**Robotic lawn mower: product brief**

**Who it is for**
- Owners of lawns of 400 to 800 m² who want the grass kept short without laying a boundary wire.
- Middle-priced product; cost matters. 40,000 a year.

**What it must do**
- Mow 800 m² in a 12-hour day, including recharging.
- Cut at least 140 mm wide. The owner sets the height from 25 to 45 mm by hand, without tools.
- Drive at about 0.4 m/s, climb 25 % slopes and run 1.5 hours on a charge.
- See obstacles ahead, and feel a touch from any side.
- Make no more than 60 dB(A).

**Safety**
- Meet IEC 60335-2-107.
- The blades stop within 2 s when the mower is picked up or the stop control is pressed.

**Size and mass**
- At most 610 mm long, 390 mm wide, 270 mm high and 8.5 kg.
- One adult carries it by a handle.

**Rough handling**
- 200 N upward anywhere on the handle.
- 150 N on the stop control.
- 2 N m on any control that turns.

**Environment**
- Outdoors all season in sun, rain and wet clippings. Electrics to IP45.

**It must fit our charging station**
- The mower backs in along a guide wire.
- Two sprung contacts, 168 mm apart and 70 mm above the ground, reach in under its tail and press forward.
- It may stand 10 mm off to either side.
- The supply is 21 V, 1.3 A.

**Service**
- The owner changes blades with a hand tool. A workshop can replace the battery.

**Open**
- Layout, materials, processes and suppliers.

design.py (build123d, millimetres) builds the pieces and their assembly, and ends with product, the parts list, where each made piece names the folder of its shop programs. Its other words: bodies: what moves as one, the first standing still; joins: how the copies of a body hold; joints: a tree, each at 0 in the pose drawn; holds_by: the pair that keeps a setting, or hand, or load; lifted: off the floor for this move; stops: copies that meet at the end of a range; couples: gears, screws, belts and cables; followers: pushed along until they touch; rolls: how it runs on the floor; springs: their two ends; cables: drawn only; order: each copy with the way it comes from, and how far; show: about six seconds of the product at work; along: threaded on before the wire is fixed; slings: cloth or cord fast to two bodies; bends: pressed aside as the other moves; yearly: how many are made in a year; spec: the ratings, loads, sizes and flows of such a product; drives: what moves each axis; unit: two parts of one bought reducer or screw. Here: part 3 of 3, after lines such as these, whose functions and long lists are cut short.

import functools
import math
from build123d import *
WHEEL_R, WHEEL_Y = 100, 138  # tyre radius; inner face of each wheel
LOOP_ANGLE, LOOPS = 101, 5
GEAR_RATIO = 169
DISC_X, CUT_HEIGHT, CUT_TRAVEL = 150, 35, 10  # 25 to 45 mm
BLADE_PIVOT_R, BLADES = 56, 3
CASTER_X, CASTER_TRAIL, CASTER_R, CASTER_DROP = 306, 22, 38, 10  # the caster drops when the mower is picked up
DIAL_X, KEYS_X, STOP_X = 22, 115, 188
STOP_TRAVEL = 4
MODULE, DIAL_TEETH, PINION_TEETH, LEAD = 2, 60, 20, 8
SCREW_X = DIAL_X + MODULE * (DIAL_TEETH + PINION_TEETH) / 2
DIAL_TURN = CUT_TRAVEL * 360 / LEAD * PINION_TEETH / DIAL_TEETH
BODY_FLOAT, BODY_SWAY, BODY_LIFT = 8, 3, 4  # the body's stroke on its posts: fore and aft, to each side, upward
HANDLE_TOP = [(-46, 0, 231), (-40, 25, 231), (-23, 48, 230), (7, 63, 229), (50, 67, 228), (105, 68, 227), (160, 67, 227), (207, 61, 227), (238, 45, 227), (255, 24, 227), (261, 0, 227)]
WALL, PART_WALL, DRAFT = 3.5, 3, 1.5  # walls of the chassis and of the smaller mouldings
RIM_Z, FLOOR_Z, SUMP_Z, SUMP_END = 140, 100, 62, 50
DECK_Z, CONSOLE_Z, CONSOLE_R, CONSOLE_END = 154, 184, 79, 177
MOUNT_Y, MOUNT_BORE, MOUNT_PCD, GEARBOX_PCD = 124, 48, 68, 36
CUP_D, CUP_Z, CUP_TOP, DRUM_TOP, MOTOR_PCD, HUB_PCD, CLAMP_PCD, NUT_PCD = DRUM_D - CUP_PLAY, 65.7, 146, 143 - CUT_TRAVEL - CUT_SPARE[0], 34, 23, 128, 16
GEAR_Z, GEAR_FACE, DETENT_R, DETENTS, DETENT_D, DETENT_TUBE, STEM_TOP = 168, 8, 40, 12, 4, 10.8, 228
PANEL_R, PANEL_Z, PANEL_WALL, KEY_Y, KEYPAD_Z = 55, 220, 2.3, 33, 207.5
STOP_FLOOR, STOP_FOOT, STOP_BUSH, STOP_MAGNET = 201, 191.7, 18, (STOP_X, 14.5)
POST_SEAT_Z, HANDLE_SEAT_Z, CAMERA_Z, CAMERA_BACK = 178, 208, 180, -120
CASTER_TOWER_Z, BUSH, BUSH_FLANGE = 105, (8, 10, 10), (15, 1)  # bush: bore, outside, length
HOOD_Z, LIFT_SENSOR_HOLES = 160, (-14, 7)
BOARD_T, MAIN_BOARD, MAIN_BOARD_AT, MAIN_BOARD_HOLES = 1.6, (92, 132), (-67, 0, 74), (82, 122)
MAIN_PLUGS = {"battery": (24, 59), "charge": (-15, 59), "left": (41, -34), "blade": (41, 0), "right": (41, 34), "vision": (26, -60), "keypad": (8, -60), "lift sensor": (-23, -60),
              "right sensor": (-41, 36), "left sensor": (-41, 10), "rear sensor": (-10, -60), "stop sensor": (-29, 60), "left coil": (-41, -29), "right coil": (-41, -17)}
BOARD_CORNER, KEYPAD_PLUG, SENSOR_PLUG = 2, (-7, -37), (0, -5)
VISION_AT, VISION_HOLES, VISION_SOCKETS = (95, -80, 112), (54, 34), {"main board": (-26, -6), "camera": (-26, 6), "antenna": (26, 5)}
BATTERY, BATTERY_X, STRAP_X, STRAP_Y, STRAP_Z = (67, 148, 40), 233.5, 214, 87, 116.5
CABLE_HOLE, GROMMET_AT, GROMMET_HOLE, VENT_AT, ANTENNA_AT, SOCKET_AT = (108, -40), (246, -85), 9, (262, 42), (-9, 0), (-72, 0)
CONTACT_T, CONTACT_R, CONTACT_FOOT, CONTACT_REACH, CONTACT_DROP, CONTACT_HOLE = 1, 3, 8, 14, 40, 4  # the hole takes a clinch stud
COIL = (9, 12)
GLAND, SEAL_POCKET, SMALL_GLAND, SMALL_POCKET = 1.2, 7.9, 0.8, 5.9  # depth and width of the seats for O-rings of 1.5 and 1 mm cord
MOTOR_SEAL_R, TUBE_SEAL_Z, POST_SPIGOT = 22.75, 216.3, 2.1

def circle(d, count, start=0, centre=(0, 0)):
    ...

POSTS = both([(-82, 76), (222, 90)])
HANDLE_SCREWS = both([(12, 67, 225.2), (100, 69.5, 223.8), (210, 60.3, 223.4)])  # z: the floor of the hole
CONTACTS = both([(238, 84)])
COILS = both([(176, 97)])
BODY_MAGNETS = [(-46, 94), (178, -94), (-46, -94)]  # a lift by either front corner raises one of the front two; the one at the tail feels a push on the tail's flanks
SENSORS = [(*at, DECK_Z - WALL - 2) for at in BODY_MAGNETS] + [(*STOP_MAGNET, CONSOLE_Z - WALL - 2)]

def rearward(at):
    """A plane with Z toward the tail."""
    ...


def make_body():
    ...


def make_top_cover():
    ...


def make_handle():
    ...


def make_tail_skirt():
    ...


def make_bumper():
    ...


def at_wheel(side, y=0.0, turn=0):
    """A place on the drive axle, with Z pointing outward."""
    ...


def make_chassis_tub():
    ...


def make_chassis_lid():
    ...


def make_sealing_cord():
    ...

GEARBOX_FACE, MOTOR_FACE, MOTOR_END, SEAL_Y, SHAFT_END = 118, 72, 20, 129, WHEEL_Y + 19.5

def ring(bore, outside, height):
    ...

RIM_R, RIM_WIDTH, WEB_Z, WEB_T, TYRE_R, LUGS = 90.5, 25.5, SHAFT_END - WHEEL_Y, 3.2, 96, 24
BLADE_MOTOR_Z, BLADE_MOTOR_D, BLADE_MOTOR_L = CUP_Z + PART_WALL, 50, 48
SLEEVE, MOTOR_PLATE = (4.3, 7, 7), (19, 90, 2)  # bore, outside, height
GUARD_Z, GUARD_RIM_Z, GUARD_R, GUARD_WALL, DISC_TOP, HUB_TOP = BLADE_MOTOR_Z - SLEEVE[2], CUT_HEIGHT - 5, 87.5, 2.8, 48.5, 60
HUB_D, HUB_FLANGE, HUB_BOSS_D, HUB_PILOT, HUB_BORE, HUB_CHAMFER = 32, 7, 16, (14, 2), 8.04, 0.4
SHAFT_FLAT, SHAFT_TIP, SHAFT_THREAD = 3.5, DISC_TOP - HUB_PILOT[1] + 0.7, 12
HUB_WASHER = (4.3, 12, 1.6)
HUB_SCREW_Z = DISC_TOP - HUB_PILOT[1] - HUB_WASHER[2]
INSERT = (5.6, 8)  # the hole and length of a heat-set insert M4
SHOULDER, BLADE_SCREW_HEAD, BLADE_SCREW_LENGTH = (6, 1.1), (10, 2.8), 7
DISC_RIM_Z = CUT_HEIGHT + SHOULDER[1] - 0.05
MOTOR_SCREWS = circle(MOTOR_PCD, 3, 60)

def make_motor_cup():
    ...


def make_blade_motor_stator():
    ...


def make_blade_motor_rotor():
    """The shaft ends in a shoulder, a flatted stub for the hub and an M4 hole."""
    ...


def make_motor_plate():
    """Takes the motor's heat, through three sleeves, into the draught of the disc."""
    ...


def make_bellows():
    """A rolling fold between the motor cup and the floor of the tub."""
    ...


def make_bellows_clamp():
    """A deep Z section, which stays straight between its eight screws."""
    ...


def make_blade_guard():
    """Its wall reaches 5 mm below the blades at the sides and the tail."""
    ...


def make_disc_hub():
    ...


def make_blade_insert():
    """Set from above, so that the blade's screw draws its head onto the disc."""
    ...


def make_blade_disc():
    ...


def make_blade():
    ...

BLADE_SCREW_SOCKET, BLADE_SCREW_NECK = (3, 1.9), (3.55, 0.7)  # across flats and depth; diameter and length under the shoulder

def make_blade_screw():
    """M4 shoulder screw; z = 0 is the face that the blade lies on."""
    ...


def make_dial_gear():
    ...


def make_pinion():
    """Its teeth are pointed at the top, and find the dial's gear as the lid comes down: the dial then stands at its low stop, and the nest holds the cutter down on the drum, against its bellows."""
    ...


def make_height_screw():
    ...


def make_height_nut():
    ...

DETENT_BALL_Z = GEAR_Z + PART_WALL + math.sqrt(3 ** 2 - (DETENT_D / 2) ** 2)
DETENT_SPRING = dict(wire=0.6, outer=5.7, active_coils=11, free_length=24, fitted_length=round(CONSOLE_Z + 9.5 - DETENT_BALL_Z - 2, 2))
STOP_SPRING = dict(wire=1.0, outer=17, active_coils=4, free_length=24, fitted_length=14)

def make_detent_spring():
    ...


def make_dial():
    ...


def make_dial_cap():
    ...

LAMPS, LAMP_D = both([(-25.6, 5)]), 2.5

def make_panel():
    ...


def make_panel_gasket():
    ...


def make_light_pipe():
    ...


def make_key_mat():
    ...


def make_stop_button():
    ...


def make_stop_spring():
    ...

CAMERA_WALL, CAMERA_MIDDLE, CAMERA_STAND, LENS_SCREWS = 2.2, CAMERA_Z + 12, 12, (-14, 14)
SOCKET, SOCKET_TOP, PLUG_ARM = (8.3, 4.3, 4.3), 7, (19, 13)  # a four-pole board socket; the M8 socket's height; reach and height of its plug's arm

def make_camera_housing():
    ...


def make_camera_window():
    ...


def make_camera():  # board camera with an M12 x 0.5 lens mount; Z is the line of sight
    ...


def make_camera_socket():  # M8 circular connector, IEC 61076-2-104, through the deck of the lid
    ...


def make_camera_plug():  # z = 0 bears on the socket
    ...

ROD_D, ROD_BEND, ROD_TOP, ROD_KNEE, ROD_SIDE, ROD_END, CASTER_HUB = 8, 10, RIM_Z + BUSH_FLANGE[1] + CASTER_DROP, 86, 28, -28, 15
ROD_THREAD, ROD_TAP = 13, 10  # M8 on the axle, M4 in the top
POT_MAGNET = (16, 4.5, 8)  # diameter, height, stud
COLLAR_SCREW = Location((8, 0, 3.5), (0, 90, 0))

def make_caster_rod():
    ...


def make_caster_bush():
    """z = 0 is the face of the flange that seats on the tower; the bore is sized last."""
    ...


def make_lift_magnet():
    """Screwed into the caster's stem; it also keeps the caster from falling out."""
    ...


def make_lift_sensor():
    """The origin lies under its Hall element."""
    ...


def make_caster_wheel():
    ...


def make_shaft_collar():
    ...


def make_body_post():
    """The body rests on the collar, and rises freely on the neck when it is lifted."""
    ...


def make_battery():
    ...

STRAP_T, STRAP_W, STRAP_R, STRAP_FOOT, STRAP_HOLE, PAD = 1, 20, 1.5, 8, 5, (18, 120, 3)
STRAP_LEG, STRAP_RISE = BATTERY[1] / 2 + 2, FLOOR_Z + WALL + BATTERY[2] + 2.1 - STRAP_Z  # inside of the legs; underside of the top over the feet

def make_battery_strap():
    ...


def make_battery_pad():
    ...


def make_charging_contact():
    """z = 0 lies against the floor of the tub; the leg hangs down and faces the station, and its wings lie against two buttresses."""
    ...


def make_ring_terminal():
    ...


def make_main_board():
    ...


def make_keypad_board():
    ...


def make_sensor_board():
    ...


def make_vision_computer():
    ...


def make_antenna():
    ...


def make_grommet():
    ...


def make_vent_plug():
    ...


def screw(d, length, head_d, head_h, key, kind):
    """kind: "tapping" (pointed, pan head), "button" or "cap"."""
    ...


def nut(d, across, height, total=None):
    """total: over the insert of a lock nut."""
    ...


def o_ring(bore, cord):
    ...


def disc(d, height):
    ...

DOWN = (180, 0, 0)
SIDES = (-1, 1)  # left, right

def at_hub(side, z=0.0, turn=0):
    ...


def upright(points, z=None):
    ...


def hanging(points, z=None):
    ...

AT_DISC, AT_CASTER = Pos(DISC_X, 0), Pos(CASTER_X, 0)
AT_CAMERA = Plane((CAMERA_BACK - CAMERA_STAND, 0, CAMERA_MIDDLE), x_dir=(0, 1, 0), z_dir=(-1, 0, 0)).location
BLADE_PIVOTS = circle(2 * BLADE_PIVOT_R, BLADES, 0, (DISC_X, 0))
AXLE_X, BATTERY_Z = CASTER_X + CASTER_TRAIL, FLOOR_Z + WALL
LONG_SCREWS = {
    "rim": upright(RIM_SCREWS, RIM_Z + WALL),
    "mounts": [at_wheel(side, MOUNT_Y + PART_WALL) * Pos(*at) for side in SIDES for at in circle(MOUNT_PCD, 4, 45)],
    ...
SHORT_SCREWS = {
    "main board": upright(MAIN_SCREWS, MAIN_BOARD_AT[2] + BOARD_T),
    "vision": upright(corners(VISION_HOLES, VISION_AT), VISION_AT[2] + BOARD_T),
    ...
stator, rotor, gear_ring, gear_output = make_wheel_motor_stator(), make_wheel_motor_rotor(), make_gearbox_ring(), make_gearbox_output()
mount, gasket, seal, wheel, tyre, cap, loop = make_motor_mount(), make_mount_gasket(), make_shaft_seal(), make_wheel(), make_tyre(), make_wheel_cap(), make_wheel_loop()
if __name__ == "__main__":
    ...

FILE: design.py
    blade, blade_screw, body_post, sensor, contact, terminal = make_blade(), make_blade_screw(), make_body_post(), make_sensor_board(), make_charging_contact(), make_ring_terminal()
    light_pipe, grommet, screw_seal, gearbox_seal, stud, thin_nut, washer_m5 = make_light_pipe(), make_grommet(), o_ring(4.5, 1.5), o_ring(3.5, 1), disc(4, 15), nut(4, 7, 2), ring(5.3, 10, 1)
    bush, sleeve, loop_coil = make_caster_bush(), ring(*SLEEVE), disc(*COIL)
    long_screw, short_screw = screw(4.2, 13, 8, 3.5, 3.4, "tapping"), screw(2.9, 9.5, 5.5, 2.4, 2.4, "tapping")
    m3, m6, m4_long, m4_short = screw(3, 8, 5.5, 3, 2.5, "cap"), screw(6, 16, 10, 6, 5, "cap"), screw(4, 16, 7.6, 2.2, 2.5, "button"), screw(4, 8, 7.6, 2.2, 2.5, "button")
    nut_m4, washer_m6, washer_m8, insert, magnet = nut(4, 7, 3.2, 5), ring(6.4, 12, 1.6), ring(8.4, 16, 1.6), make_blade_insert(), disc(8, 4)
    assembly = Compound(children=[
        Pos() * make_chassis_tub(),  # Chassis tub-1
        Pos() * make_chassis_lid(),  # Chassis lid-1
        Pos() * make_sealing_cord(),  # Sealing cord-1
        Pos() * make_body(),  # Body-1
        Pos() * make_top_cover(),  # Top cover-1
        Pos() * make_bumper(),  # Bumper-1
        Pos() * make_tail_skirt(),  # Tail skirt-1
        Pos() * make_handle(),  # Handle-1
        *[place * body_post for place in upright(POSTS, DECK_Z)],  # Body post
        *[place * washer_m5 for place in upright(POSTS, DECK_Z + POST_SPIGOT)],  # Post washer
        *[place * magnet for place in upright(BODY_MAGNETS, DECK_Z + 3) + upright([STOP_MAGNET], CONSOLE_Z + STOP_TRAVEL + 1)],  # Magnet
        *[at_wheel(side) * stator for side in SIDES],  # Wheel motor stator
        *[at_wheel(side) * rotor for side in SIDES],  # Wheel motor rotor
        *[at_wheel(side) * gear_ring for side in SIDES],  # Gearbox ring
        *[at_wheel(side, 0, LOOP_ANGLE) * gear_output for side in SIDES],  # Gearbox output
        *[at_wheel(side) * mount for side in SIDES],  # Motor mount
        *[at_wheel(side, MOUNT_Y - 1.76) * gasket for side in SIDES],  # Mount gasket
        *[at_wheel(side, GEARBOX_FACE + PART_WALL) * Pos(*at) * m3 for side in SIDES for at in circle(GEARBOX_PCD, 4)],  # Gearbox screw
        *[at_wheel(side, GEARBOX_FACE + SMALL_GLAND / 2) * Pos(*at) * gearbox_seal for side in SIDES for at in circle(GEARBOX_PCD, 4)],  # Gearbox seal
        *[at_wheel(side, SEAL_Y) * seal for side in SIDES],  # Shaft seal
        *[at_hub(side) * wheel for side in SIDES],  # Drive wheel
        *[at_wheel(side, WHEEL_Y) * tyre for side in SIDES],  # Tyre
        *[at_hub(side, WEB_Z + WEB_T) * washer_m6 for side in SIDES],  # Wheel washer
        *[at_hub(side, WEB_Z + WEB_T + 1.6) * m6 for side in SIDES],  # Wheel screw
        *[at_hub(side) * cap for side in SIDES],  # Wheel cap
        *[at_hub(side, 0, 360 * k / LOOPS) * loop for side in SIDES for k in range(LOOPS)],  # Wheel loop
        AT_DISC * make_motor_cup(),  # Motor cup-1
        Pos(DISC_X, 0, BLADE_MOTOR_Z - GLAND / 2) * o_ring(2 * MOTOR_SEAL_R - 1.5, 1.5),  # Motor seal-1
        AT_DISC * make_blade_motor_stator(),  # Blade motor stator-1
        AT_DISC * make_blade_motor_rotor(),  # Blade motor rotor-1
        AT_DISC * make_bellows(),  # Bellows-1
        AT_DISC * make_bellows_clamp(),  # Bellows clamp-1
        AT_DISC * make_blade_guard(),  # Blade guard-1
        *[Pos(DISC_X + x, y, GUARD_Z) * sleeve for x, y in MOTOR_SCREWS],  # Motor sleeve
        Pos(DISC_X, 0, GUARD_Z - MOTOR_PLATE[2]) * make_motor_plate(),  # Motor plate-1
        *[AT_DISC * place * m4_long for place in hanging(MOTOR_SCREWS, GUARD_Z - MOTOR_PLATE[2])],  # Long M4 screw
        AT_DISC * make_disc_hub(),  # Disc hub-1
        Pos(DISC_X, 0, HUB_SCREW_Z) * ring(*HUB_WASHER),  # Hub washer-1
        Location((DISC_X, 0, HUB_SCREW_Z), DOWN) * screw(4, 12, 7.6, 2.2, 2.5, "button"),  # Hub screw-1
        AT_DISC * make_blade_disc(),  # Blade disc-1
        *[place * m4_short for place in hanging(circle(HUB_PCD, 3, 60, (DISC_X, 0)), DISC_TOP - 2.6)],  # Disc screw
        *[Pos(*at, DISC_RIM_Z) * insert for at in BLADE_PIVOTS],  # Blade insert
        *[Location((*at, CUT_HEIGHT), (0, 0, 360 * k / BLADES)) * blade for k, at in enumerate(BLADE_PIVOTS)],  # Blade
        *[place * blade_screw for place in upright(BLADE_PIVOTS, DISC_RIM_Z - SHOULDER[1])],  # Blade screw
        Pos(SCREW_X, 0) * make_height_screw(),  # Height screw-1
        Pos(SCREW_X, 0, CUP_TOP) * make_height_nut(),  # Height nut-1
        Pos(SCREW_X, 0) * make_pinion(),  # Pinion-1
        Pos(DIAL_X, 0) * make_dial_gear(),  # Dial gear-1
        Pos(DIAL_X + DETENT_R, 0, DETENT_BALL_Z) * Sphere(3),  # Detent ball-1
        Pos(DIAL_X + DETENT_R, 0, CONSOLE_Z + 9.5 - DETENT_SPRING["fitted_length"]) * make_detent_spring(),  # Detent spring-1
        Pos(DIAL_X, 0, PANEL_Z - 2.7) * o_ring(11, 2),  # Dial seal-1
        Pos(DIAL_X, 0) * make_dial(),  # Dial-1
        Pos(DIAL_X, 0) * make_dial_cap(),  # Dial cap-1
        Pos() * make_panel(),  # Panel-1
        Pos(DIAL_X, 0, TUBE_SEAL_Z) * o_ring(18, 2),  # Panel seal-1
        Pos(0, 0, CONSOLE_Z - 0.3) * make_panel_gasket(),  # Panel gasket-1
        *[Pos(KEYS_X + x, y, PANEL_Z) * light_pipe for x, y in LAMPS],  # Light pipe
        Pos(KEYS_X, 0) * make_key_mat(),  # Key mat-1
        Pos(KEYS_X, 0, KEYPAD_Z) * make_keypad_board(),  # Keypad board-1
        Pos(STOP_X, 0) * make_stop_button(),  # Stop button-1
        Pos(STOP_X, 0, STOP_FLOOR) * make_stop_spring(),  # Stop spring-1
        Pos(STOP_X, 0, STOP_FOOT + 1) * ring(BUSH[0] + 0.06, BUSH[1], STOP_BUSH),  # Stop bush-1
        Pos(STOP_X, 0, STOP_FOOT - 1) * ring(4.3, 12, 1),  # Stop washer-1
        Pos() * make_camera_housing(),  # Camera housing-1
        Pos() * make_camera_window(),  # Camera window-1
        AT_CAMERA * make_camera(),  # Camera-1
        Pos(*SOCKET_AT, DECK_Z) * make_camera_socket(),  # Camera socket-1
        Pos(*SOCKET_AT, DECK_Z - WALL - 5) * nut(10, 16, 5),  # Socket nut-1
        Pos(*SOCKET_AT, DECK_Z + SOCKET_TOP) * make_camera_plug(),  # Camera plug-1
        AT_CASTER * make_caster_rod(),  # Caster rod-1
        Location((AXLE_X, 0, CASTER_R), (90, 0, 0)) * make_caster_wheel(),  # Caster wheel-1
        *[Location((AXLE_X, y, CASTER_R), (90, 0, 0)) * washer_m8 for y in (CASTER_HUB + 1.9, -CASTER_HUB - 0.2)],  # Caster washer
        Location((AXLE_X, -CASTER_HUB - 1.8, CASTER_R), (90, 0, 0)) * nut(8, 13, 6.8, 9.2),  # Caster nut-1
        Pos(CASTER_X, 0, CASTER_TOWER_Z - BUSH_FLANGE[1] - 8) * make_shaft_collar(),  # Caster collar-1
        Pos(CASTER_X, 0, CASTER_TOWER_Z - BUSH_FLANGE[1] - 8) * COLLAR_SCREW * disc(4, -4),  # Collar screw-1
        *[place * bush for place in (Location((CASTER_X, 0, CASTER_TOWER_Z), DOWN), Pos(CASTER_X, 0, RIM_Z))],  # Caster bush
        Pos(CASTER_X, 0, ROD_TOP) * make_lift_magnet(),  # Lift magnet-1
        Pos(CASTER_X, 0, HOOD_Z) * make_lift_sensor(),  # Lift sensor-1
        *[place * loop_coil for place in upright(COILS, FLOOR_Z + WALL)],  # Loop coil
        Pos(BATTERY_X, 0, BATTERY_Z) * make_battery(),  # Battery-1
        Pos(STRAP_X, 0, STRAP_Z + STRAP_RISE - PAD[2]) * make_battery_pad(),  # Battery pad-1
        Pos(STRAP_X, 0, STRAP_Z) * make_battery_strap(),  # Battery strap-1
        *[place * contact for place in upright(CONTACTS, FLOOR_Z)],  # Charging contact
        *[place * stud for place in upright(CONTACTS, FLOOR_Z - CONTACT_T)],  # Contact stud
        *[place * screw_seal for place in upright(CONTACTS, FLOOR_Z + GLAND / 2) + upright(HANDLE_SCREWS, HANDLE_SEAT_Z - GLAND / 2)],  # Screw seal
        *[place * thin_nut for place in upright(CONTACTS, FLOOR_Z + WALL)],  # Stud nut
        *[Location((x, y, FLOOR_Z + WALL + 2), (0, 0, math.copysign(45, -y))) * terminal for x, y in CONTACTS],  # Ring terminal
        *[place * nut_m4 for place in upright(CONTACTS, FLOOR_Z + WALL + 2.8)],  # Contact nut
        Pos(*MAIN_BOARD_AT) * make_main_board(),  # Main board-1
        *[place * sensor for place in hanging(SENSORS)],  # Sensor board
        Pos(*VISION_AT) * make_vision_computer(),  # Vision computer-1
        Pos(*ANTENNA_AT, CONSOLE_Z + 9) * make_antenna(),  # Antenna-1
        *[place * grommet for place in (Pos(*GROMMET_AT, DECK_Z), rearward((CAMERA_BACK, 0, CAMERA_MIDDLE)).location)],  # Grommet
        Pos(*VENT_AT, DECK_Z) * make_vent_plug(),  # Vent plug-1
        *[place * o_ring(10, 1.5) for place in upright([VENT_AT, SOCKET_AT], DECK_Z + GLAND / 2)],  # Vent seal
        *[place * long_screw for places in LONG_SCREWS.values() for place in places],  # Housing screw
        *[place * short_screw for places in SHORT_SCREWS.values() for place in places],  # Board screw
    ])


# ================================================================ product
def copies(name, *numbers):
    return [f"{name}-{n}" for n in numbers]


def screws(step):
    """The names of the screws that one step drives."""
    name, table = ("Housing screw", LONG_SCREWS) if step in LONG_SCREWS else ("Board screw", SHORT_SCREWS)
    before = sum(len(table[s]) for s in list(table)[:list(table).index(step)])
    return copies(name, *range(before + 1, before + len(table[step]) + 1))


def made(name, material, finish, **more):
    return {name: dict(folder=name.lower().replace(" ", "_"), material=material, finish=finish, **more)}


def tapped(d, pitch, points, z0, z1, male=False):
    return [{"male": male, "d": d, "pitch": pitch, "from": [*at, z0], "to": [*at, z1]} for at in points]


def put(names, way=(0, 0, 1), travel=120, **more):
    return {"put": [names] if isinstance(names, str) else names, "from": list(way), "travel": travel, **more}


def group(name, first, *steps):
    return {"group": name, "steps": [{"put": [first] if isinstance(first, str) else first}, *steps]}


def hinge(name, on, moves, at, axis=(0, 0, 1), **more):
    return {"name": name, "type": "hinge", "on": on, "moves": moves, "at": list(at), "axis": list(axis), **more}


def slide(name, moves, at, axis, low, high, **more):
    return {"name": name, "type": "slide", "on": "chassis", "moves": moves, "at": list(at), "axis": list(axis), "range": [low, high], **more}

def cable(d, colour, *points, first="chassis"):
    """A lead through points of the chassis; each is passed in the direction from the point before to the one after."""
    ends = [Vector(p) for p in (points[0], *points, points[-1])]
    ways = [((p - a).normalized() if p != a else Vector()) + ((b - p).normalized() if p != b else Vector()) for a, p, b in zip(ends, ends[1:], ends[2:])]
    return {"d": d, "finish": f"{colour} rubber", "through": [["chassis" if k else first, [round(v, 2) for v in p], [round(v, 2) for v in way.normalized()]] for k, (p, way) in enumerate(zip(points, ways))]}


def service_loop(centre, r, start, turn, z0, z1):
    """Slack in a lead of the lid, laid in a turn or more from z0 to z1: the lid is held 200 mm over the tub while its leads are plugged."""
    steps = round(abs(turn) / 45)
    return [(*circle(2 * r, 1, start + turn * k / steps, centre)[0], z0 + (z1 - z0) * k / steps) for k in range(steps + 1)]


def plug(name, rise=20):
    """The last two points of a lead: over its plug on the main board, and in it."""
    x, y, z = (a + b for a, b in zip(MAIN_BOARD_AT, (*MAIN_PLUGS[name], BOARD_T)))
    return (x, y, z + rise), (x, y, z)


def from_sensor(n):
    x, y, z = SENSORS[n]
    return (x, y - SENSOR_PLUG[1], z - BOARD_T), (x, y - SENSOR_PLUG[1], z - 14)


def vision_plug(name):
    x, y, z = (a + b for a, b in zip(VISION_AT, (*VISION_SOCKETS[name], BOARD_T + SOCKET[2])))
    return (x, y, z + 11), (x, y, z)


def wheel_loops(n):
    return copies("Wheel loop", *range(LOOPS * n - LOOPS + 1, LOOPS * n + 1))


def drive_steps(n, side):
    out = (0, side, 0)
    return [group(f"drive {n}", [f"{part}-{n}" for part in ("Gearbox ring", "Gearbox output", "Wheel motor stator", "Wheel motor rotor")],
                  put(copies("Gearbox seal", *range(4 * n - 3, 4 * n + 1)), out, 50), put(f"Motor mount-{n}", out, 50), put(copies("Gearbox screw", *range(4 * n - 3, 4 * n + 1)), out, 50),
                  put(f"Shaft seal-{n}", out, 50), put(f"Mount gasket-{n}", (0, -side, 0), 110)),
            put(f"@drive {n}", out, 130), put(screws("mounts")[4 * n - 4:4 * n], out, 50)]


def wheel_steps(n, side):
    out = (0, side, 0)
    return [group(f"wheel {n}", f"Drive wheel-{n}", {"put": [f"Tyre-{n}"], "in_place": "poured"}), put(f"@wheel {n}", out, 60), put(f"Wheel washer-{n}", out, 30), put(f"Wheel screw-{n}", out, 40),
            group(f"cap {n}", f"Wheel cap-{n}", put(wheel_loops(n), out, 20)), put(f"@cap {n}", out, 40)]


UP, BELOW, AHEAD = (0, 0, 1), (0, 0, -1), (-1, 0, 0)
DARK, LIGHT, BLACK, TURQUOISE, STEEL = "#4c4d4e plastic", "#a2a3a4 plastic", "#1c1c1d plastic", "#0aa8cc plastic", "stainless steel"
GEARMOTOR = "planetary gearmotor: 32 mm gearbox 169:1 with ball and needle output bearings for 1000 N, 4.5 N m at 1.75 A, on a brushless motor 18 V 20 W with Hall encoder"
BLADE_MOTOR = "brushless motor 18 V 30 W, 2800 rpm, 0.1 N m, with Hall encoder, thermistor and two sealed ball bearings"
LEAD_SCREW = "lead screw Tr8x8 with machined ends and brass flange nut"
WHEELS = [("left", 1, -1), ("right", 2, 1)]

product = {
    "name": "Robotic lawn mower",
    "yearly": 40000,
    "pieces": {
        **made("Body", "ASA", DARK), **made("Top cover", "ASA", LIGHT), **made("Bumper", "PP", BLACK), **made("Tail skirt", "ASA", DARK), **made("Handle", "ASA", TURQUOISE),
        **made("Chassis tub", "PP-GF30", "#2a2b2c plastic"), **made("Chassis lid", "PP-GF30", BLACK), **made("Body post", "rubber EPDM", "black rubber"),
        **made("Motor mount", "PA6-GF30", BLACK), **made("Mount gasket", "rubber EPDM", "black rubber"),
        **made("Drive wheel", "PP-GF30", BLACK), **made("Tyre", "TPE", "black rubber"), **made("Wheel cap", "ASA", "#272828 plastic"), **made("Wheel loop", "ASA", TURQUOISE),
        **made("Motor cup", "acetal (POM)", BLACK), **made("Bellows", "rubber EPDM", "black rubber"), **made("Bellows clamp", "PP-GF30", BLACK), **made("Blade guard", "PP-GF30", DARK),
        **made("Disc hub", "aluminium 6061-T6", "aluminium", threads=tapped(4, 0.7, circle(HUB_PCD, 3, 60), DISC_TOP, DISC_TOP + HUB_FLANGE)),
        **made("Blade disc", "PA6-GF30", BLACK), **made("Motor plate", "aluminium 5052-H32", "aluminium"),
        **made("Blade", "stainless steel 420", STEEL), **made("Blade screw", "stainless steel 304", STEEL, threads=tapped(4, 0.7, [(0, 0)], SHOULDER[1] + BLADE_SCREW_NECK[1], SHOULDER[1] + BLADE_SCREW_LENGTH, True)),
        **made("Dial gear", "acetal (POM)", "white plastic"), **made("Pinion", "PA6", BLACK), **made("Detent spring", "stainless steel 304", STEEL),
        # panel gasket and battery pad are closed-cell EPDM sponge
        **made("Dial", "ASA", "#101216 plastic"), **made("Dial cap", "ASA", "#cfd1d4 plastic"), **made("Panel", "PC", "#0e0e10 plastic"), **made("Panel gasket", "foam", "black foam"),
        **made("Key mat", "silicone", "#3b3f47 rubber"), **made("Stop button", "ASA", "#ea5b2a plastic"), **made("Stop spring", "stainless steel 304", STEEL),
        **made("Camera housing", "ASA", BLACK), **made("Camera window", "PC", "clear"),
        **made("Caster rod", "stainless steel 304", STEEL, threads=tapped(4, 0.7, [(0, 0)], ROD_TOP, ROD_TOP - ROD_TAP) + [{"male": True, "d": 8, "pitch": 1.25, "from": [CASTER_TRAIL, ROD_END, CASTER_R], "to": [CASTER_TRAIL, ROD_END + ROD_THREAD, CASTER_R]}]),
        **made("Caster wheel", "PP", BLACK), **made("Battery strap", "galvanised steel DX51D", "zinc steel"), **made("Battery pad", "foam", "black foam"), **made("Charging contact", "phosphor bronze", "nickel"),
        **made("Main board", "FR4", "green plastic"), **made("Keypad board", "FR4", "green plastic"), **made("Sensor board", "FR4", "green plastic"),
        "Wheel motor stator": {"bought": GEARMOTOR, "finish": "zinc steel", "grams": 195},
        "Wheel motor rotor": {"bought": GEARMOTOR, "finish": "steel", "grams": 50},
        "Gearbox ring": {"bought": GEARMOTOR, "finish": "blackened steel", "grams": 150, "threads": tapped(3, 0.5, circle(GEARBOX_PCD, 4), GEARBOX_FACE, GEARBOX_FACE - 6)},
        "Gearbox output": {"bought": GEARMOTOR, "finish": "steel", "grams": 150, "threads": tapped(6, 1, [(0, 0)], SHAFT_END, SHAFT_END - 15)},
        "Blade motor stator": {"bought": BLADE_MOTOR, "finish": "zinc steel", "grams": 300, "threads": tapped(4, 0.7, MOTOR_SCREWS, BLADE_MOTOR_Z, BLADE_MOTOR_Z + 8)},
        "Blade motor rotor": {"bought": BLADE_MOTOR, "finish": STEEL, "grams": 105, "threads": tapped(4, 0.7, [(0, 0)], SHAFT_TIP, SHAFT_TIP + SHAFT_THREAD)},
        "Height screw": {"bought": LEAD_SCREW, "material": "stainless steel 304", "finish": STEEL, "grams": 24},
        "Height nut": {"bought": LEAD_SCREW, "material": "brass", "finish": "brass", "grams": 12},
        "Battery": {"bought": "lithium-ion battery pack 18 V 5.2 Ah, ten 18650 cells, with protection board and thermistor", "finish": "blue plastic", "grams": 540},
        "Camera": {"bought": "board camera 5 V 1 W with M12 wide-angle lens", "finish": BLACK, "grams": 14},
        "Vision computer": {"bought": "vision computer module 5 V 3 W with heat sink, satellite receiver and radio", "finish": "aluminium", "grams": 55},
        "Antenna": {"bought": "active satellite patch antenna 25 x 25 on its ground board", "material": "ceramic", "finish": "#c9b79a plastic", "grams": 24},
        "Sealing cord": {"bought": "sealing cord 4 mm, closed-cell EPDM sponge", "material": "foam", "finish": "black foam"},
        "Shaft seal": {"bought": "shaft lip seal 12x24x5, NBR", "material": "rubber NBR", "finish": "black rubber"},
        "Grommet": {"bought": "cable grommet 4 x 9, EPDM", "material": "rubber EPDM", "finish": "black rubber"},
        "Light pipe": {"bought": "light pipe 2.5 x 9.5, clear", "material": "PC", "finish": "clear"},
        "Vent plug": {"bought": "snap-in membrane vent 10 mm", "material": "PA6", "finish": BLACK, "grams": 1},
        "Ring terminal": {"bought": "crimp ring terminal M4", "material": "copper", "finish": "tin"},
        "Caster collar": {"bought": "shaft collar 8 mm with shoulder, stainless", "material": "stainless steel 304", "finish": STEEL, "threads": [{"male": False, "d": 4, "pitch": 0.7, "from": [8, 0, 3.5], "to": [4, 0, 3.5]}]},
        "Caster bush": {"bought": "flanged polymer plain bush 8x10x10, dry running, drawn as sized after pressing", "material": "acetal (POM)", "finish": "#55585a plastic"},
        "Stop bush": {"bought": "polymer plain bush 8x10x18, dry running", "material": "acetal (POM)", "finish": "#55585a plastic"},
        "Lift magnet": {"bought": "neodymium pot magnet 16 x 4.5 with M4 stud, thread lock", "material": "steel", "finish": "nickel", "grams": 7, "threads": tapped(4, 0.7, [(0, 0)], 0, -POT_MAGNET[2], True)},
        "Lift sensor": {"bought": "sealed Hall switch 5 V, 28 mT on, 22 mT off, open collector, IP67, with flange, lead and plug", "finish": BLACK, "grams": 12},
        "Loop coil": {"bought": "ferrite pick-up coil 10 mH, 9 x 12, with twisted lead and plug", "finish": BLACK, "grams": 5},
        "Camera socket": {"bought": "M8 panel socket, four poles, IP67, M10x0.75 body, with lead and plug", "material": "brass", "finish": "nickel", "grams": 12,
                          "threads": tapped(10, 0.75, [(0, 0)], 0, -12, True) + tapped(8, 1, [(0, 0)], SOCKET_TOP, 0)},
        "Camera plug": {"bought": "M8 angled plug, four poles, IP67, moulded on the camera's lead", "finish": BLACK, "grams": 8, "threads": tapped(8, 1, [(0, 0)], 0, -6, True)},
        "Motor sleeve": {"bought": "spacer sleeve 4.3x7x7, anodised aluminium", "material": "aluminium 6061-T6", "finish": "aluminium"},
        "Blade insert": {"bought": "headed heat-set insert M4 x 8 for a 5.6 hole, brass, drawn as set", "material": "brass", "finish": "brass", "threads": tapped(4, 0.7, [(0, 0)], 0, INSERT[1] + 0.8)},
        **{f"{name} washer": {"bought": f"{kind} M4, stainless", "material": "stainless steel 304", "finish": STEEL} for name, kind in (("Stop", "large washer ISO 7093"), ("Hub", "thick washer DIN 7349"))},
        **{f"{name} seal": {"bought": f"ORING {size}"} for name, size in {"Dial": "11x2", "Panel": "18x2", "Vent": "10x1.5", "Motor": "44x1.5", "Screw": "4.5x1.5", "Gearbox": "3.5x1"}.items()},
        "Magnet": {"bought": "MAGNET 8x4"},
        **{name: {"bought": size, "finish": STEEL} for name, size in {
            "Housing screw": "TAPPING 4.2x13", "Board screw": "TAPPING 2.9x9.5", "Gearbox screw": "ISO4762 M3x8 thread lock", "Wheel screw": "ISO4762 M6x16 thread lock", "Wheel washer": "ISO7089 M6", "Detent ball": "BALL 6",
            "Long M4 screw": "ISO7380 M4x16 thread lock", "Disc screw": "ISO7380 M4x8 thread lock", "Caster washer": "ISO7089 M8", "Caster nut": "ISO7040 M8", "Collar screw": "ISO4026 M4x4 thread lock",
            "Hub screw": "ISO7380 M4x12 thread lock", "Socket nut": "ISO4035 M10x0.75", "Contact stud": "STUD M4x15", "Stud nut": "ISO4035 M4", "Contact nut": "ISO10511 M4", "Post washer": "ISO7089 M5"}.items()},
    },
    "bodies": {
        "chassis": [],
        **{f"{name} wheel": [f"{part}-{n}" for part in ("Gearbox output", "Drive wheel", "Tyre", "Wheel washer", "Wheel screw", "Wheel cap")] + wheel_loops(n) for name, n, _ in WHEELS},
        **{f"{name} rotor": [f"Wheel motor rotor-{n}"] for name, n, _ in WHEELS},
        "cutter": ["Motor cup-1", "Motor seal-1", "Blade motor stator-1", "Blade guard-1", "Motor plate-1", "Height nut-1", *copies("Motor sleeve", 1, 2, 3), *copies("Long M4 screw", 1, 2, 3), *screws("nut")],
        "disc": ["Blade motor rotor-1", "Disc hub-1", "Hub washer-1", "Hub screw-1", "Blade disc-1", *(f"{part}-{n}" for part in ("Disc screw", "Blade insert", "Blade screw") for n in (1, 2, 3))],
        **{f"blade {n}": [f"Blade-{n}"] for n in (1, 2, 3)},
        "dial": ["Dial gear-1", "Dial-1", "Dial cap-1", *screws("dial")],
        "height screw": ["Height screw-1", "Pinion-1"],
        "detent": ["Detent ball-1"],
        "stop button": ["Stop button-1", "Stop washer-1", "Magnet-4", *screws("stop")],
        "caster": ["Caster rod-1", "Caster collar-1", "Collar screw-1", "Lift magnet-1", "Caster nut-1", *copies("Caster washer", 1, 2)],
        "caster wheel": ["Caster wheel-1"],
        "body": ["Body-1", "Top cover-1", "Bumper-1", "Tail skirt-1", *copies("Magnet", 1, 2, 3), *screws("cover"), *screws("bumper"), *screws("skirt")],
    },
    "joins": [
        *(join for _, n, _ in WHEELS for join in (
            [f"Tyre-{n}", f"Drive wheel-{n}", "overmould"], [f"Wheel cap-{n}", f"Drive wheel-{n}", "snap"], *([name, f"Wheel cap-{n}", "weld"] for name in wheel_loops(n)),
            [f"Loop coil-{n}", "Chassis tub-1", "press"], [f"Shaft seal-{n}", f"Motor mount-{n}", "press"],
            [f"Caster bush-{n}", "Chassis tub-1", "press"], [f"Magnet-{n}", "Body-1", "glue"], [f"Contact stud-{n}", f"Charging contact-{n}", "press"])),
        ["Magnet-3", "Body-1", "glue"], ["Magnet-4", "Stop button-1", "glue"], ["Stop bush-1", "Panel-1", "press"], *([f"Blade insert-{n}", "Blade disc-1", "press"] for n in (1, 2, 3)),
        *([f"Light pipe-{n}", "Panel-1", "glue"] for n in (1, 2)), ["Dial cap-1", "Dial-1", "snap"], ["Camera window-1", "Camera housing-1", "glue"], ["Vent plug-1", "Chassis lid-1", "snap"], ["Battery pad-1", "Battery strap-1", "glue"],
    ],
    "joints": [
        *(hinge(f"{name} {part}", "chassis", f"{name} {part}", (0, side * y, WHEEL_R), (0, -1, 0)) for name, _, side in WHEELS for part, y in (("wheel", GEARBOX_FACE), ("rotor", MOTOR_FACE))),
        hinge("dial", "chassis", "dial", (DIAL_X, 0, CONSOLE_Z), range=[-DIAL_TURN, DIAL_TURN], holds_by=["Detent ball-1", "Dial gear-1"]),
        hinge("height screw", "chassis", "height screw", (SCREW_X, 0, GEAR_Z)),
        slide("cutting height", "cutter", (DISC_X, 0, FLOOR_Z), UP, -CUT_TRAVEL, CUT_TRAVEL),  # the dial's stops end it, and the detent holds it: the screw doesn't lock itself
        slide("detent", "detent", (DIAL_X + DETENT_R, 0, DETENT_BALL_Z), UP, 0, 0.8),
        hinge("disc", "cutter", "disc", (DISC_X, 0, BLADE_MOTOR_Z)),
        *(hinge(f"blade {k + 1}", "disc", f"blade {k + 1}", (*at, CUT_HEIGHT)) for k, at in enumerate(BLADE_PIVOTS)),
        # on the lawn the mower's weight keeps the caster up against its collar
        {"name": "caster", "type": "turn-slide", "on": "chassis", "moves": "caster", "at": [CASTER_X, 0, RIM_Z], "axis": list(UP), "range": {"slide": [-CASTER_DROP, 0]}, "holds_by": "load", "lifted": True},
        hinge("caster wheel", "caster", "caster wheel", (AXLE_X, 0, CASTER_R), (0, -1, 0)),
        slide("stop", "stop button", (STOP_X, 0, STOP_FLOOR), BELOW, 0, STOP_TRAVEL),
        slide("body float", "body", (0, 0, POST_SEAT_Z), (1, 0, 0), -BODY_FLOAT, BODY_FLOAT),
    ],
    "stops": [
        *({"joint": "dial", "at": way * DIAL_TURN, "between": ["Dial gear-1", "Chassis lid-1"]} for way in (-1, 1)),
        {"joint": "stop", "at": 0, "between": ["Stop washer-1", "Panel-1"]}, {"joint": "stop", "at": STOP_TRAVEL, "between": ["Stop button-1", "Panel-1"]},
        {"joint": "body float", "at": BODY_FLOAT, "between": ["Bumper-1", "Chassis tub-1"]}, {"joint": "body float", "at": -BODY_FLOAT, "between": ["Tail skirt-1", "Chassis tub-1"]},
        {"joint": "caster.slide", "at": 0, "between": ["Caster collar-1", "Caster bush-1"]}, {"joint": "caster.slide", "at": -CASTER_DROP, "between": ["Lift magnet-1", "Caster bush-2"]},
    ],
    "couples": [
        *({"follows": f"{name} rotor", "drive": f"{name} wheel", "ratio": GEAR_RATIO, "between": [f"Wheel motor rotor-{n}", f"Gearbox output-{n}"], "unit": True} for name, n, _ in WHEELS),
        {"follows": "height screw", "drive": "dial", "ratio": -DIAL_TEETH / PINION_TEETH, "between": ["Pinion-1", "Dial gear-1"]},
        {"follows": "cutting height", "drive": "height screw", "ratio": -LEAD / 360, "between": ["Height nut-1", "Height screw-1"], "unit": True},
    ],
    "followers": [{"joint": "detent", "between": ["Detent ball-1", "Dial gear-1"], "toward": -1}],
    "springs": [
        {"copy": "Detent spring-1", "from": ["chassis", [DIAL_X + DETENT_R, 0, CONSOLE_Z + 9.5]], "to": ["detent", [DIAL_X + DETENT_R, 0, CONSOLE_Z + 9.5 - DETENT_SPRING["fitted_length"]]]},
        {"copy": "Stop spring-1", "from": ["chassis", [STOP_X, 0, STOP_FLOOR]], "to": ["stop button", [STOP_X, 0, STOP_FLOOR + STOP_SPRING["fitted_length"]]]},
    ],
    "slings": [["Bellows-1", "chassis", "cutter"]],  # a rolling rubber fold, clamped at both rims
    "bends": [[f"Body post-{n}", "Body-1"] for n in (1, 2, 3, 4)],
    "drives": [
        *({"joint": f"{name} wheel", "by": [f"Wheel motor stator-{n}", f"Wheel motor rotor-{n}"], "rated": 2, "peak": 4.5, "speed": 228, "brake": False} for name, n, _ in WHEELS),
        {"joint": "disc", "by": ["Blade motor stator-1", "Blade motor rotor-1"], "rated": 0.1, "peak": 0.13, "speed": 16800, "brake": False},
    ],
    # Rails: 18 V 7 A from the battery through a 10 A fuse to two switches, which are both open when the mower is off: the ON/OFF key closes the one for
    # the logic, and only the START key the one for the drives; 21 V 1.3 A from the charging contacts through a 2 A fuse, a diode and a switch;
    # 5 V 2 A from the converter on the main board, for the vision computer, its camera and all Hall sensors; 3.3 V 0.3 A for controller, inertial unit and keypad.
    # Each motor has an 8 A three-phase bridge that measures its phase currents, by which the controller limits them (wheels 1.75 A, disc 3 A), gates that
    # brake it, and one lead for its windings and Hall encoder; the disc's lead also serves its thermistor.
    # All magnets stand north pole down. The stop button raises the field at its sensor board from 11 to 27 mT. That, a lost magnet or a broken core drops
    # a latch, which brakes all three motors in hardware (the disc in 0.7 s) and cuts their rail after 1.6 s.
    # Picked up by its tail or as a whole, the mower lets its caster drop, and the lift sensor brakes the disc in hardware. The three other sensor boards read
    # bump, sway and lift of the floating body and its skirt; when the field at any of them falls by a third, at 2 mm of lift, a comparator on the main board
    # brakes the disc in hardware too. Two loop coils read the station's guide wire, by which it reverses onto the contacts.
    # The grommets are threaded on their leads before the plugs are crimped; these pass the grommets' holes.
    "cables": [
        cable(4, "red", (BATTERY_X - BATTERY[0] / 2, 58, 126), (189, 60, 124), (174, 76, 113), (160, 79.5, 108), (70, 79.5, 108), (35, 74, 114), (0, 66, 120), (-30, 60, 114), *plug("battery")),
        cable(2, "red", (229, 93, 107.3), (223, 97.5, 107.3), (212, 98, 106.5), (198, 88, 106), (160, 85, 105.5), (70, 85, 105.5), (35, 82, 112), (0, 78, 119), (-68, 62, 112), *plug("charge")),
        cable(2, "black", (229, -93, 107.3), (223, -97.5, 107.3), (212, -98, 106.5), (198, -88, 106), (160, -85, 105.5), (62, -82, 106), (38, -55, 108), (33, 0, 108), (28, 55, 112), (0, 73, 119), (-70, 58, 109), *plug("charge")),
        *(cable(4, "black", (-8, side * MOTOR_END, WHEEL_R), (-10, side * 11, 103), (-23, side * 7, 116), (-27, side * 24, 116), *plug(name)) for name, _, side in WHEELS),
        cable(4, "black", (DISC_X, 8, BLADE_MOTOR_Z + BLADE_MOTOR_L), (DISC_X, 8, 148), (138, 22, 168), (116, 42, 168), (98, 54, 146), (66, 40, 128), (20, 8, 130), (-14, 0, 124), *plug("blade", 26), first="cutter"),
        cable(4, "grey", *vision_plug("main board")[::-1], (52, -82, 136), (28, -78, 128), (0, -68, 120), (-28, -61, 114), *plug("vision")),
        *(cable(2.5, "yellow", (*at, FLOOR_Z + WALL + COIL[1]), (*at, 124), (164, side * 101, 132), (120, side * 104, 131), (0, side * 102, 129), (-70, side * 92, 116), (-104, side * 48, 103), (-112, reach, 100), *plug(f"{name} coil", 12))
          for (name, _, side), at, reach in zip(WHEELS, COILS, (-38, -2))),
        # the leads of the lid
        cable(4, "grey", (KEYS_X + KEYPAD_PLUG[0], KEYPAD_PLUG[1], KEYPAD_Z), (108, -38, CONSOLE_Z), (106, -40, 168), (90, -42, 152), (40, -30, 146), *service_loop((-8, -46), 30, 90, 450, 142, 128), (-46, -58, 114), *plug("keypad")),
        cable(4, "black", (CAMERA_BACK - CAMERA_STAND + SOCKET[2], 0, CAMERA_MIDDLE), (CAMERA_BACK + 2, 0, CAMERA_MIDDLE), (-111, 0, 190.2), (-104.5, 0, 183), (-98, 0, 175.8),
              (SOCKET_AT[0] - PLUG_ARM[0], 0, DECK_Z + SOCKET_TOP + PLUG_ARM[1])),
        cable(3, "black", (*SOCKET_AT, DECK_Z - 12), (*SOCKET_AT, DECK_Z - 21), (-58, 0, 123), (-36, 16, 138), *service_loop((10, 0), 40, 90, -450, 153, 161), (56, -44, 152), (66, -64, 140), *vision_plug("camera")),
        cable(1.5, "black", (ANTENNA_AT[0] + 10, -15, CONSOLE_Z + 9 + BOARD_T), (9, -19, 197), (60, -36, 192), (101, -42, 193), (109, -44, CONSOLE_Z), (109, -45, 170), (104, -60, 160),
              *service_loop((64, -46), 28, -90, -585, 157, 138), (112, -58, 138), *vision_plug("antenna")),
        cable(4, "grey", *from_sensor(0), (-47, 86, 128), (-49, 62, 133), *service_loop((-82, 36), 30, 0, -450, 134, 120), (-102, 20, 114), *plug("right sensor")),
        cable(4, "grey", *from_sensor(1), (162, -91, 126), (128, -93, 135), (60, -94, 140), (-20, -88, 138), *service_loop((-82, -40), 30, -90, -495, 134, 119), (-66, -42, 114), *plug("rear sensor")),
        cable(4, "grey", *from_sensor(2), (-54, -86, 128), *service_loop((-82, -40), 36, -90, -495, 126, 114), (-98, 2, 104), *plug("left sensor", 12)),
        cable(4, "grey", *from_sensor(3), (182, 33, 156), (163, 56, 152), (110, 70, 150), (40, 79, 140), *service_loop((-8, 52), 30, 90, 360, 140, 128), (-50, 76, 124), (-84, 64, 113), *plug("stop sensor")),
        cable(4, "black", (CASTER_X, -11.5, HOOD_Z + 3), (CASTER_X - 2, -24, HOOD_Z + 3), (280, -54, 170), (256, -76, 177), (*GROMMET_AT, DECK_Z + 10), (*GROMMET_AT, DECK_Z), (*GROMMET_AT, DECK_Z - 12), (232, -85, 130), (190, -84, 124), (140, -84, 134),
              (60, -88, 140), (-20, -82, 136), *service_loop((-82, -40), 24, -90, -495, 134, 119), (-74, -42, 112), *plug("lift sensor")),
    ],
    "rolls": {"along": [-1, 0, 0], "wheels": [["left wheel", "Tyre-1"], ["right wheel", "Tyre-2"], ["caster wheel", "Caster wheel-1"]]},
    "order": [
        {"put": ["Chassis tub-1"]}, put("Caster bush-1", BELOW, 30), put("Caster bush-2", UP, 30),  # the bushes are drilled in line while the tub is bare
        group("cup", "Motor cup-1", put(["Height screw-1", "Height nut-1"], UP, 60), put(screws("nut"), UP, 40), put("Pinion-1", UP, 30), put("Motor seal-1", UP, 110), put(["Blade motor stator-1", "Blade motor rotor-1"], UP, 110)),
        put("@cup", UP, 110), put("Bellows-1", BELOW, 60), put("Bellows clamp-1", BELOW, 60), put(screws("bellows"), BELOW, 60), put("Blade guard-1", BELOW, 50),
        put(copies("Motor sleeve", 1, 2, 3), BELOW, 50), put("Motor plate-1", BELOW, 50), put(copies("Long M4 screw", 1, 2, 3), BELOW, 50), put("Disc hub-1", BELOW, 40), put("Hub washer-1", BELOW, 40), put("Hub screw-1", BELOW, 40),
        *(step for _, n, side in WHEELS for step in drive_steps(n, side)),
        *(step for n in (1, 2) for step in (group(f"contact {n}", f"Charging contact-{n}", put(f"Contact stud-{n}", BELOW, 60), put(f"Screw seal-{n}", UP, 20)), put(f"@contact {n}", BELOW, 60))),
        put(copies("Stud nut", 1, 2), UP, 60), put(copies("Ring terminal", 1, 2), UP, 60), put(copies("Contact nut", 1, 2), UP, 60),
        group("caster", "Caster rod-1", put("Caster collar-1", UP, 70), put("Collar screw-1", (1, 0, 0), 20)), put("@caster", BELOW, 130), put("Lift magnet-1", UP, 30),
        put(copies("Loop coil", 1, 2), UP, 60), put("Main board-1"), put(screws("main board")), put("Vision computer-1"), put(screws("vision")),
        put("Battery-1"), group("strap", "Battery strap-1", put("Battery pad-1", BELOW, 40)), put("@strap"), put(screws("strap")), put("Sealing cord-1", UP, 60),
        group("panel", "Panel-1", put(copies("Light pipe", 1, 2), UP, 20), put("Key mat-1", BELOW, 50), put("Keypad board-1", BELOW, 50), put(screws("keypad"), BELOW, 50), put("Stop bush-1", UP, 40), put("Stop spring-1", UP, 40),
              group("button", "Stop button-1", put("Magnet-4", BELOW, 20)), put("@button", UP, 50), put("Stop washer-1", BELOW, 30), put(screws("stop"), BELOW, 40)),
        group("camera", "Camera housing-1", put("Grommet-2", (1, 0, 0), 30), put("Camera-1", AHEAD, 50), put(screws("lens"), AHEAD, 50), put("Camera window-1", AHEAD, 30)),
        group("lid", "Chassis lid-1", put("Lift sensor-1", UP, 30), put(screws("lift"), UP, 30), put("Grommet-1", UP, 30),
              put(copies("Vent seal", 1, 2), UP, 30), put("Vent plug-1", UP, 30), put("Camera socket-1", UP, 50), put("Socket nut-1", BELOW, 30), put("Antenna-1", UP, 50), put(screws("antenna"), UP, 50), put(copies("Sensor board", 1, 2, 3, 4), BELOW, 60), put(screws("sensors"), BELOW, 60),
              put("Panel gasket-1", UP, 50), put("Panel seal-1", UP, 30), put("@panel", UP, 60), put(screws("panel"), BELOW, 60), put(copies("Screw seal", *range(3, 9)), UP, 30), put("Handle-1", UP, 50), put(screws("handle"), BELOW, 90),
              put("Detent spring-1", BELOW, 60), put("Detent ball-1", BELOW, 50), put("Dial gear-1", BELOW, 100), put("Dial seal-1", UP, 30), put("Dial-1", UP, 30), put(screws("dial"), UP, 30), put("Dial cap-1", UP, 20),
              put(copies("Body post", 1, 2, 3, 4), UP, 90), put(copies("Post washer", 1, 2, 3, 4), UP, 90), put(screws("posts"), UP, 100)),
        put("@lid", UP, 200), put(screws("rim"), UP, 100), put("@camera", UP, 60), put(screws("camera"), UP, 60), {"put": ["Camera plug-1"], "path": [[0, 0, 15], [-16, 0, 0], [0, 0, 80]]},
        group("disc", "Blade disc-1", put(copies("Blade insert", 1, 2, 3), UP, 20), put(copies("Blade", 1, 2, 3), BELOW, 20), put(copies("Blade screw", 1, 2, 3), BELOW, 20)),
        put("@disc", BELOW, 40), put(copies("Disc screw", 1, 2, 3), BELOW, 40),
        group("body", "Body-1", put(copies("Magnet", 1, 2, 3), BELOW, 130), put("Top cover-1", UP, 60), put(screws("cover"), BELOW, 180)),
        put("@body", UP, 210), put("Bumper-1", BELOW, 100), put(screws("bumper"), BELOW, 120),
        {"put": ["Tail skirt-1"], "path": [[0, 0, -40], [12, 0, 0], [0, 0, -120]]}, put(screws("skirt"), BELOW, 130),
        put("Caster washer-1", (0, -1, 0), 60), put("Caster wheel-1", (0, -1, 0), 60), put("Caster washer-2", (0, -1, 0), 30), put("Caster nut-1", (0, -1, 0), 30),
        *(step for _, n, side in WHEELS for step in wheel_steps(n, side)),
    ],
    "show": [
        {"move": {"dial": -DIAL_TURN}, "seconds": 1},
        {"move": {"dial": DIAL_TURN / 2.5}, "seconds": 1},
        {"move": {"roll": 700, "disc": 2880}, "seconds": 2.5, "steady": True},
        {"move": {"body float": BODY_FLOAT, "roll": 708, "disc": 3000}, "seconds": 0.2},
        {"move": {"body float": 0, "caster.turn": 180, "roll": 660, "disc": 3600}, "seconds": 0.7},
        {"move": {"roll": 400, "disc": 4680}, "seconds": 1},
        {"move": {"stop": STOP_TRAVEL}, "seconds": 0.4},
    ],
    "spec": {"grams": 7500, "size": [553, 362, 242], "volts": 18, "watts": 35, "ip": 45, "run_hours": 1.5, "use": "outdoor", "rpm": 2800,  # mass and ratings are estimates
             "loads": [{"on": "Handle-1", "newtons": 200, "way": list(UP), "at": list(HANDLE_TOP[-1])}, {"joint": "dial", "newton_metres": 2}, {"joint": "stop", "newtons": 150}],
             "work": [{"drive": "dial", "by": "hand", "out": "cutting height", "travel": 2 * CUT_TRAVEL, "newtons": 20}]},
}
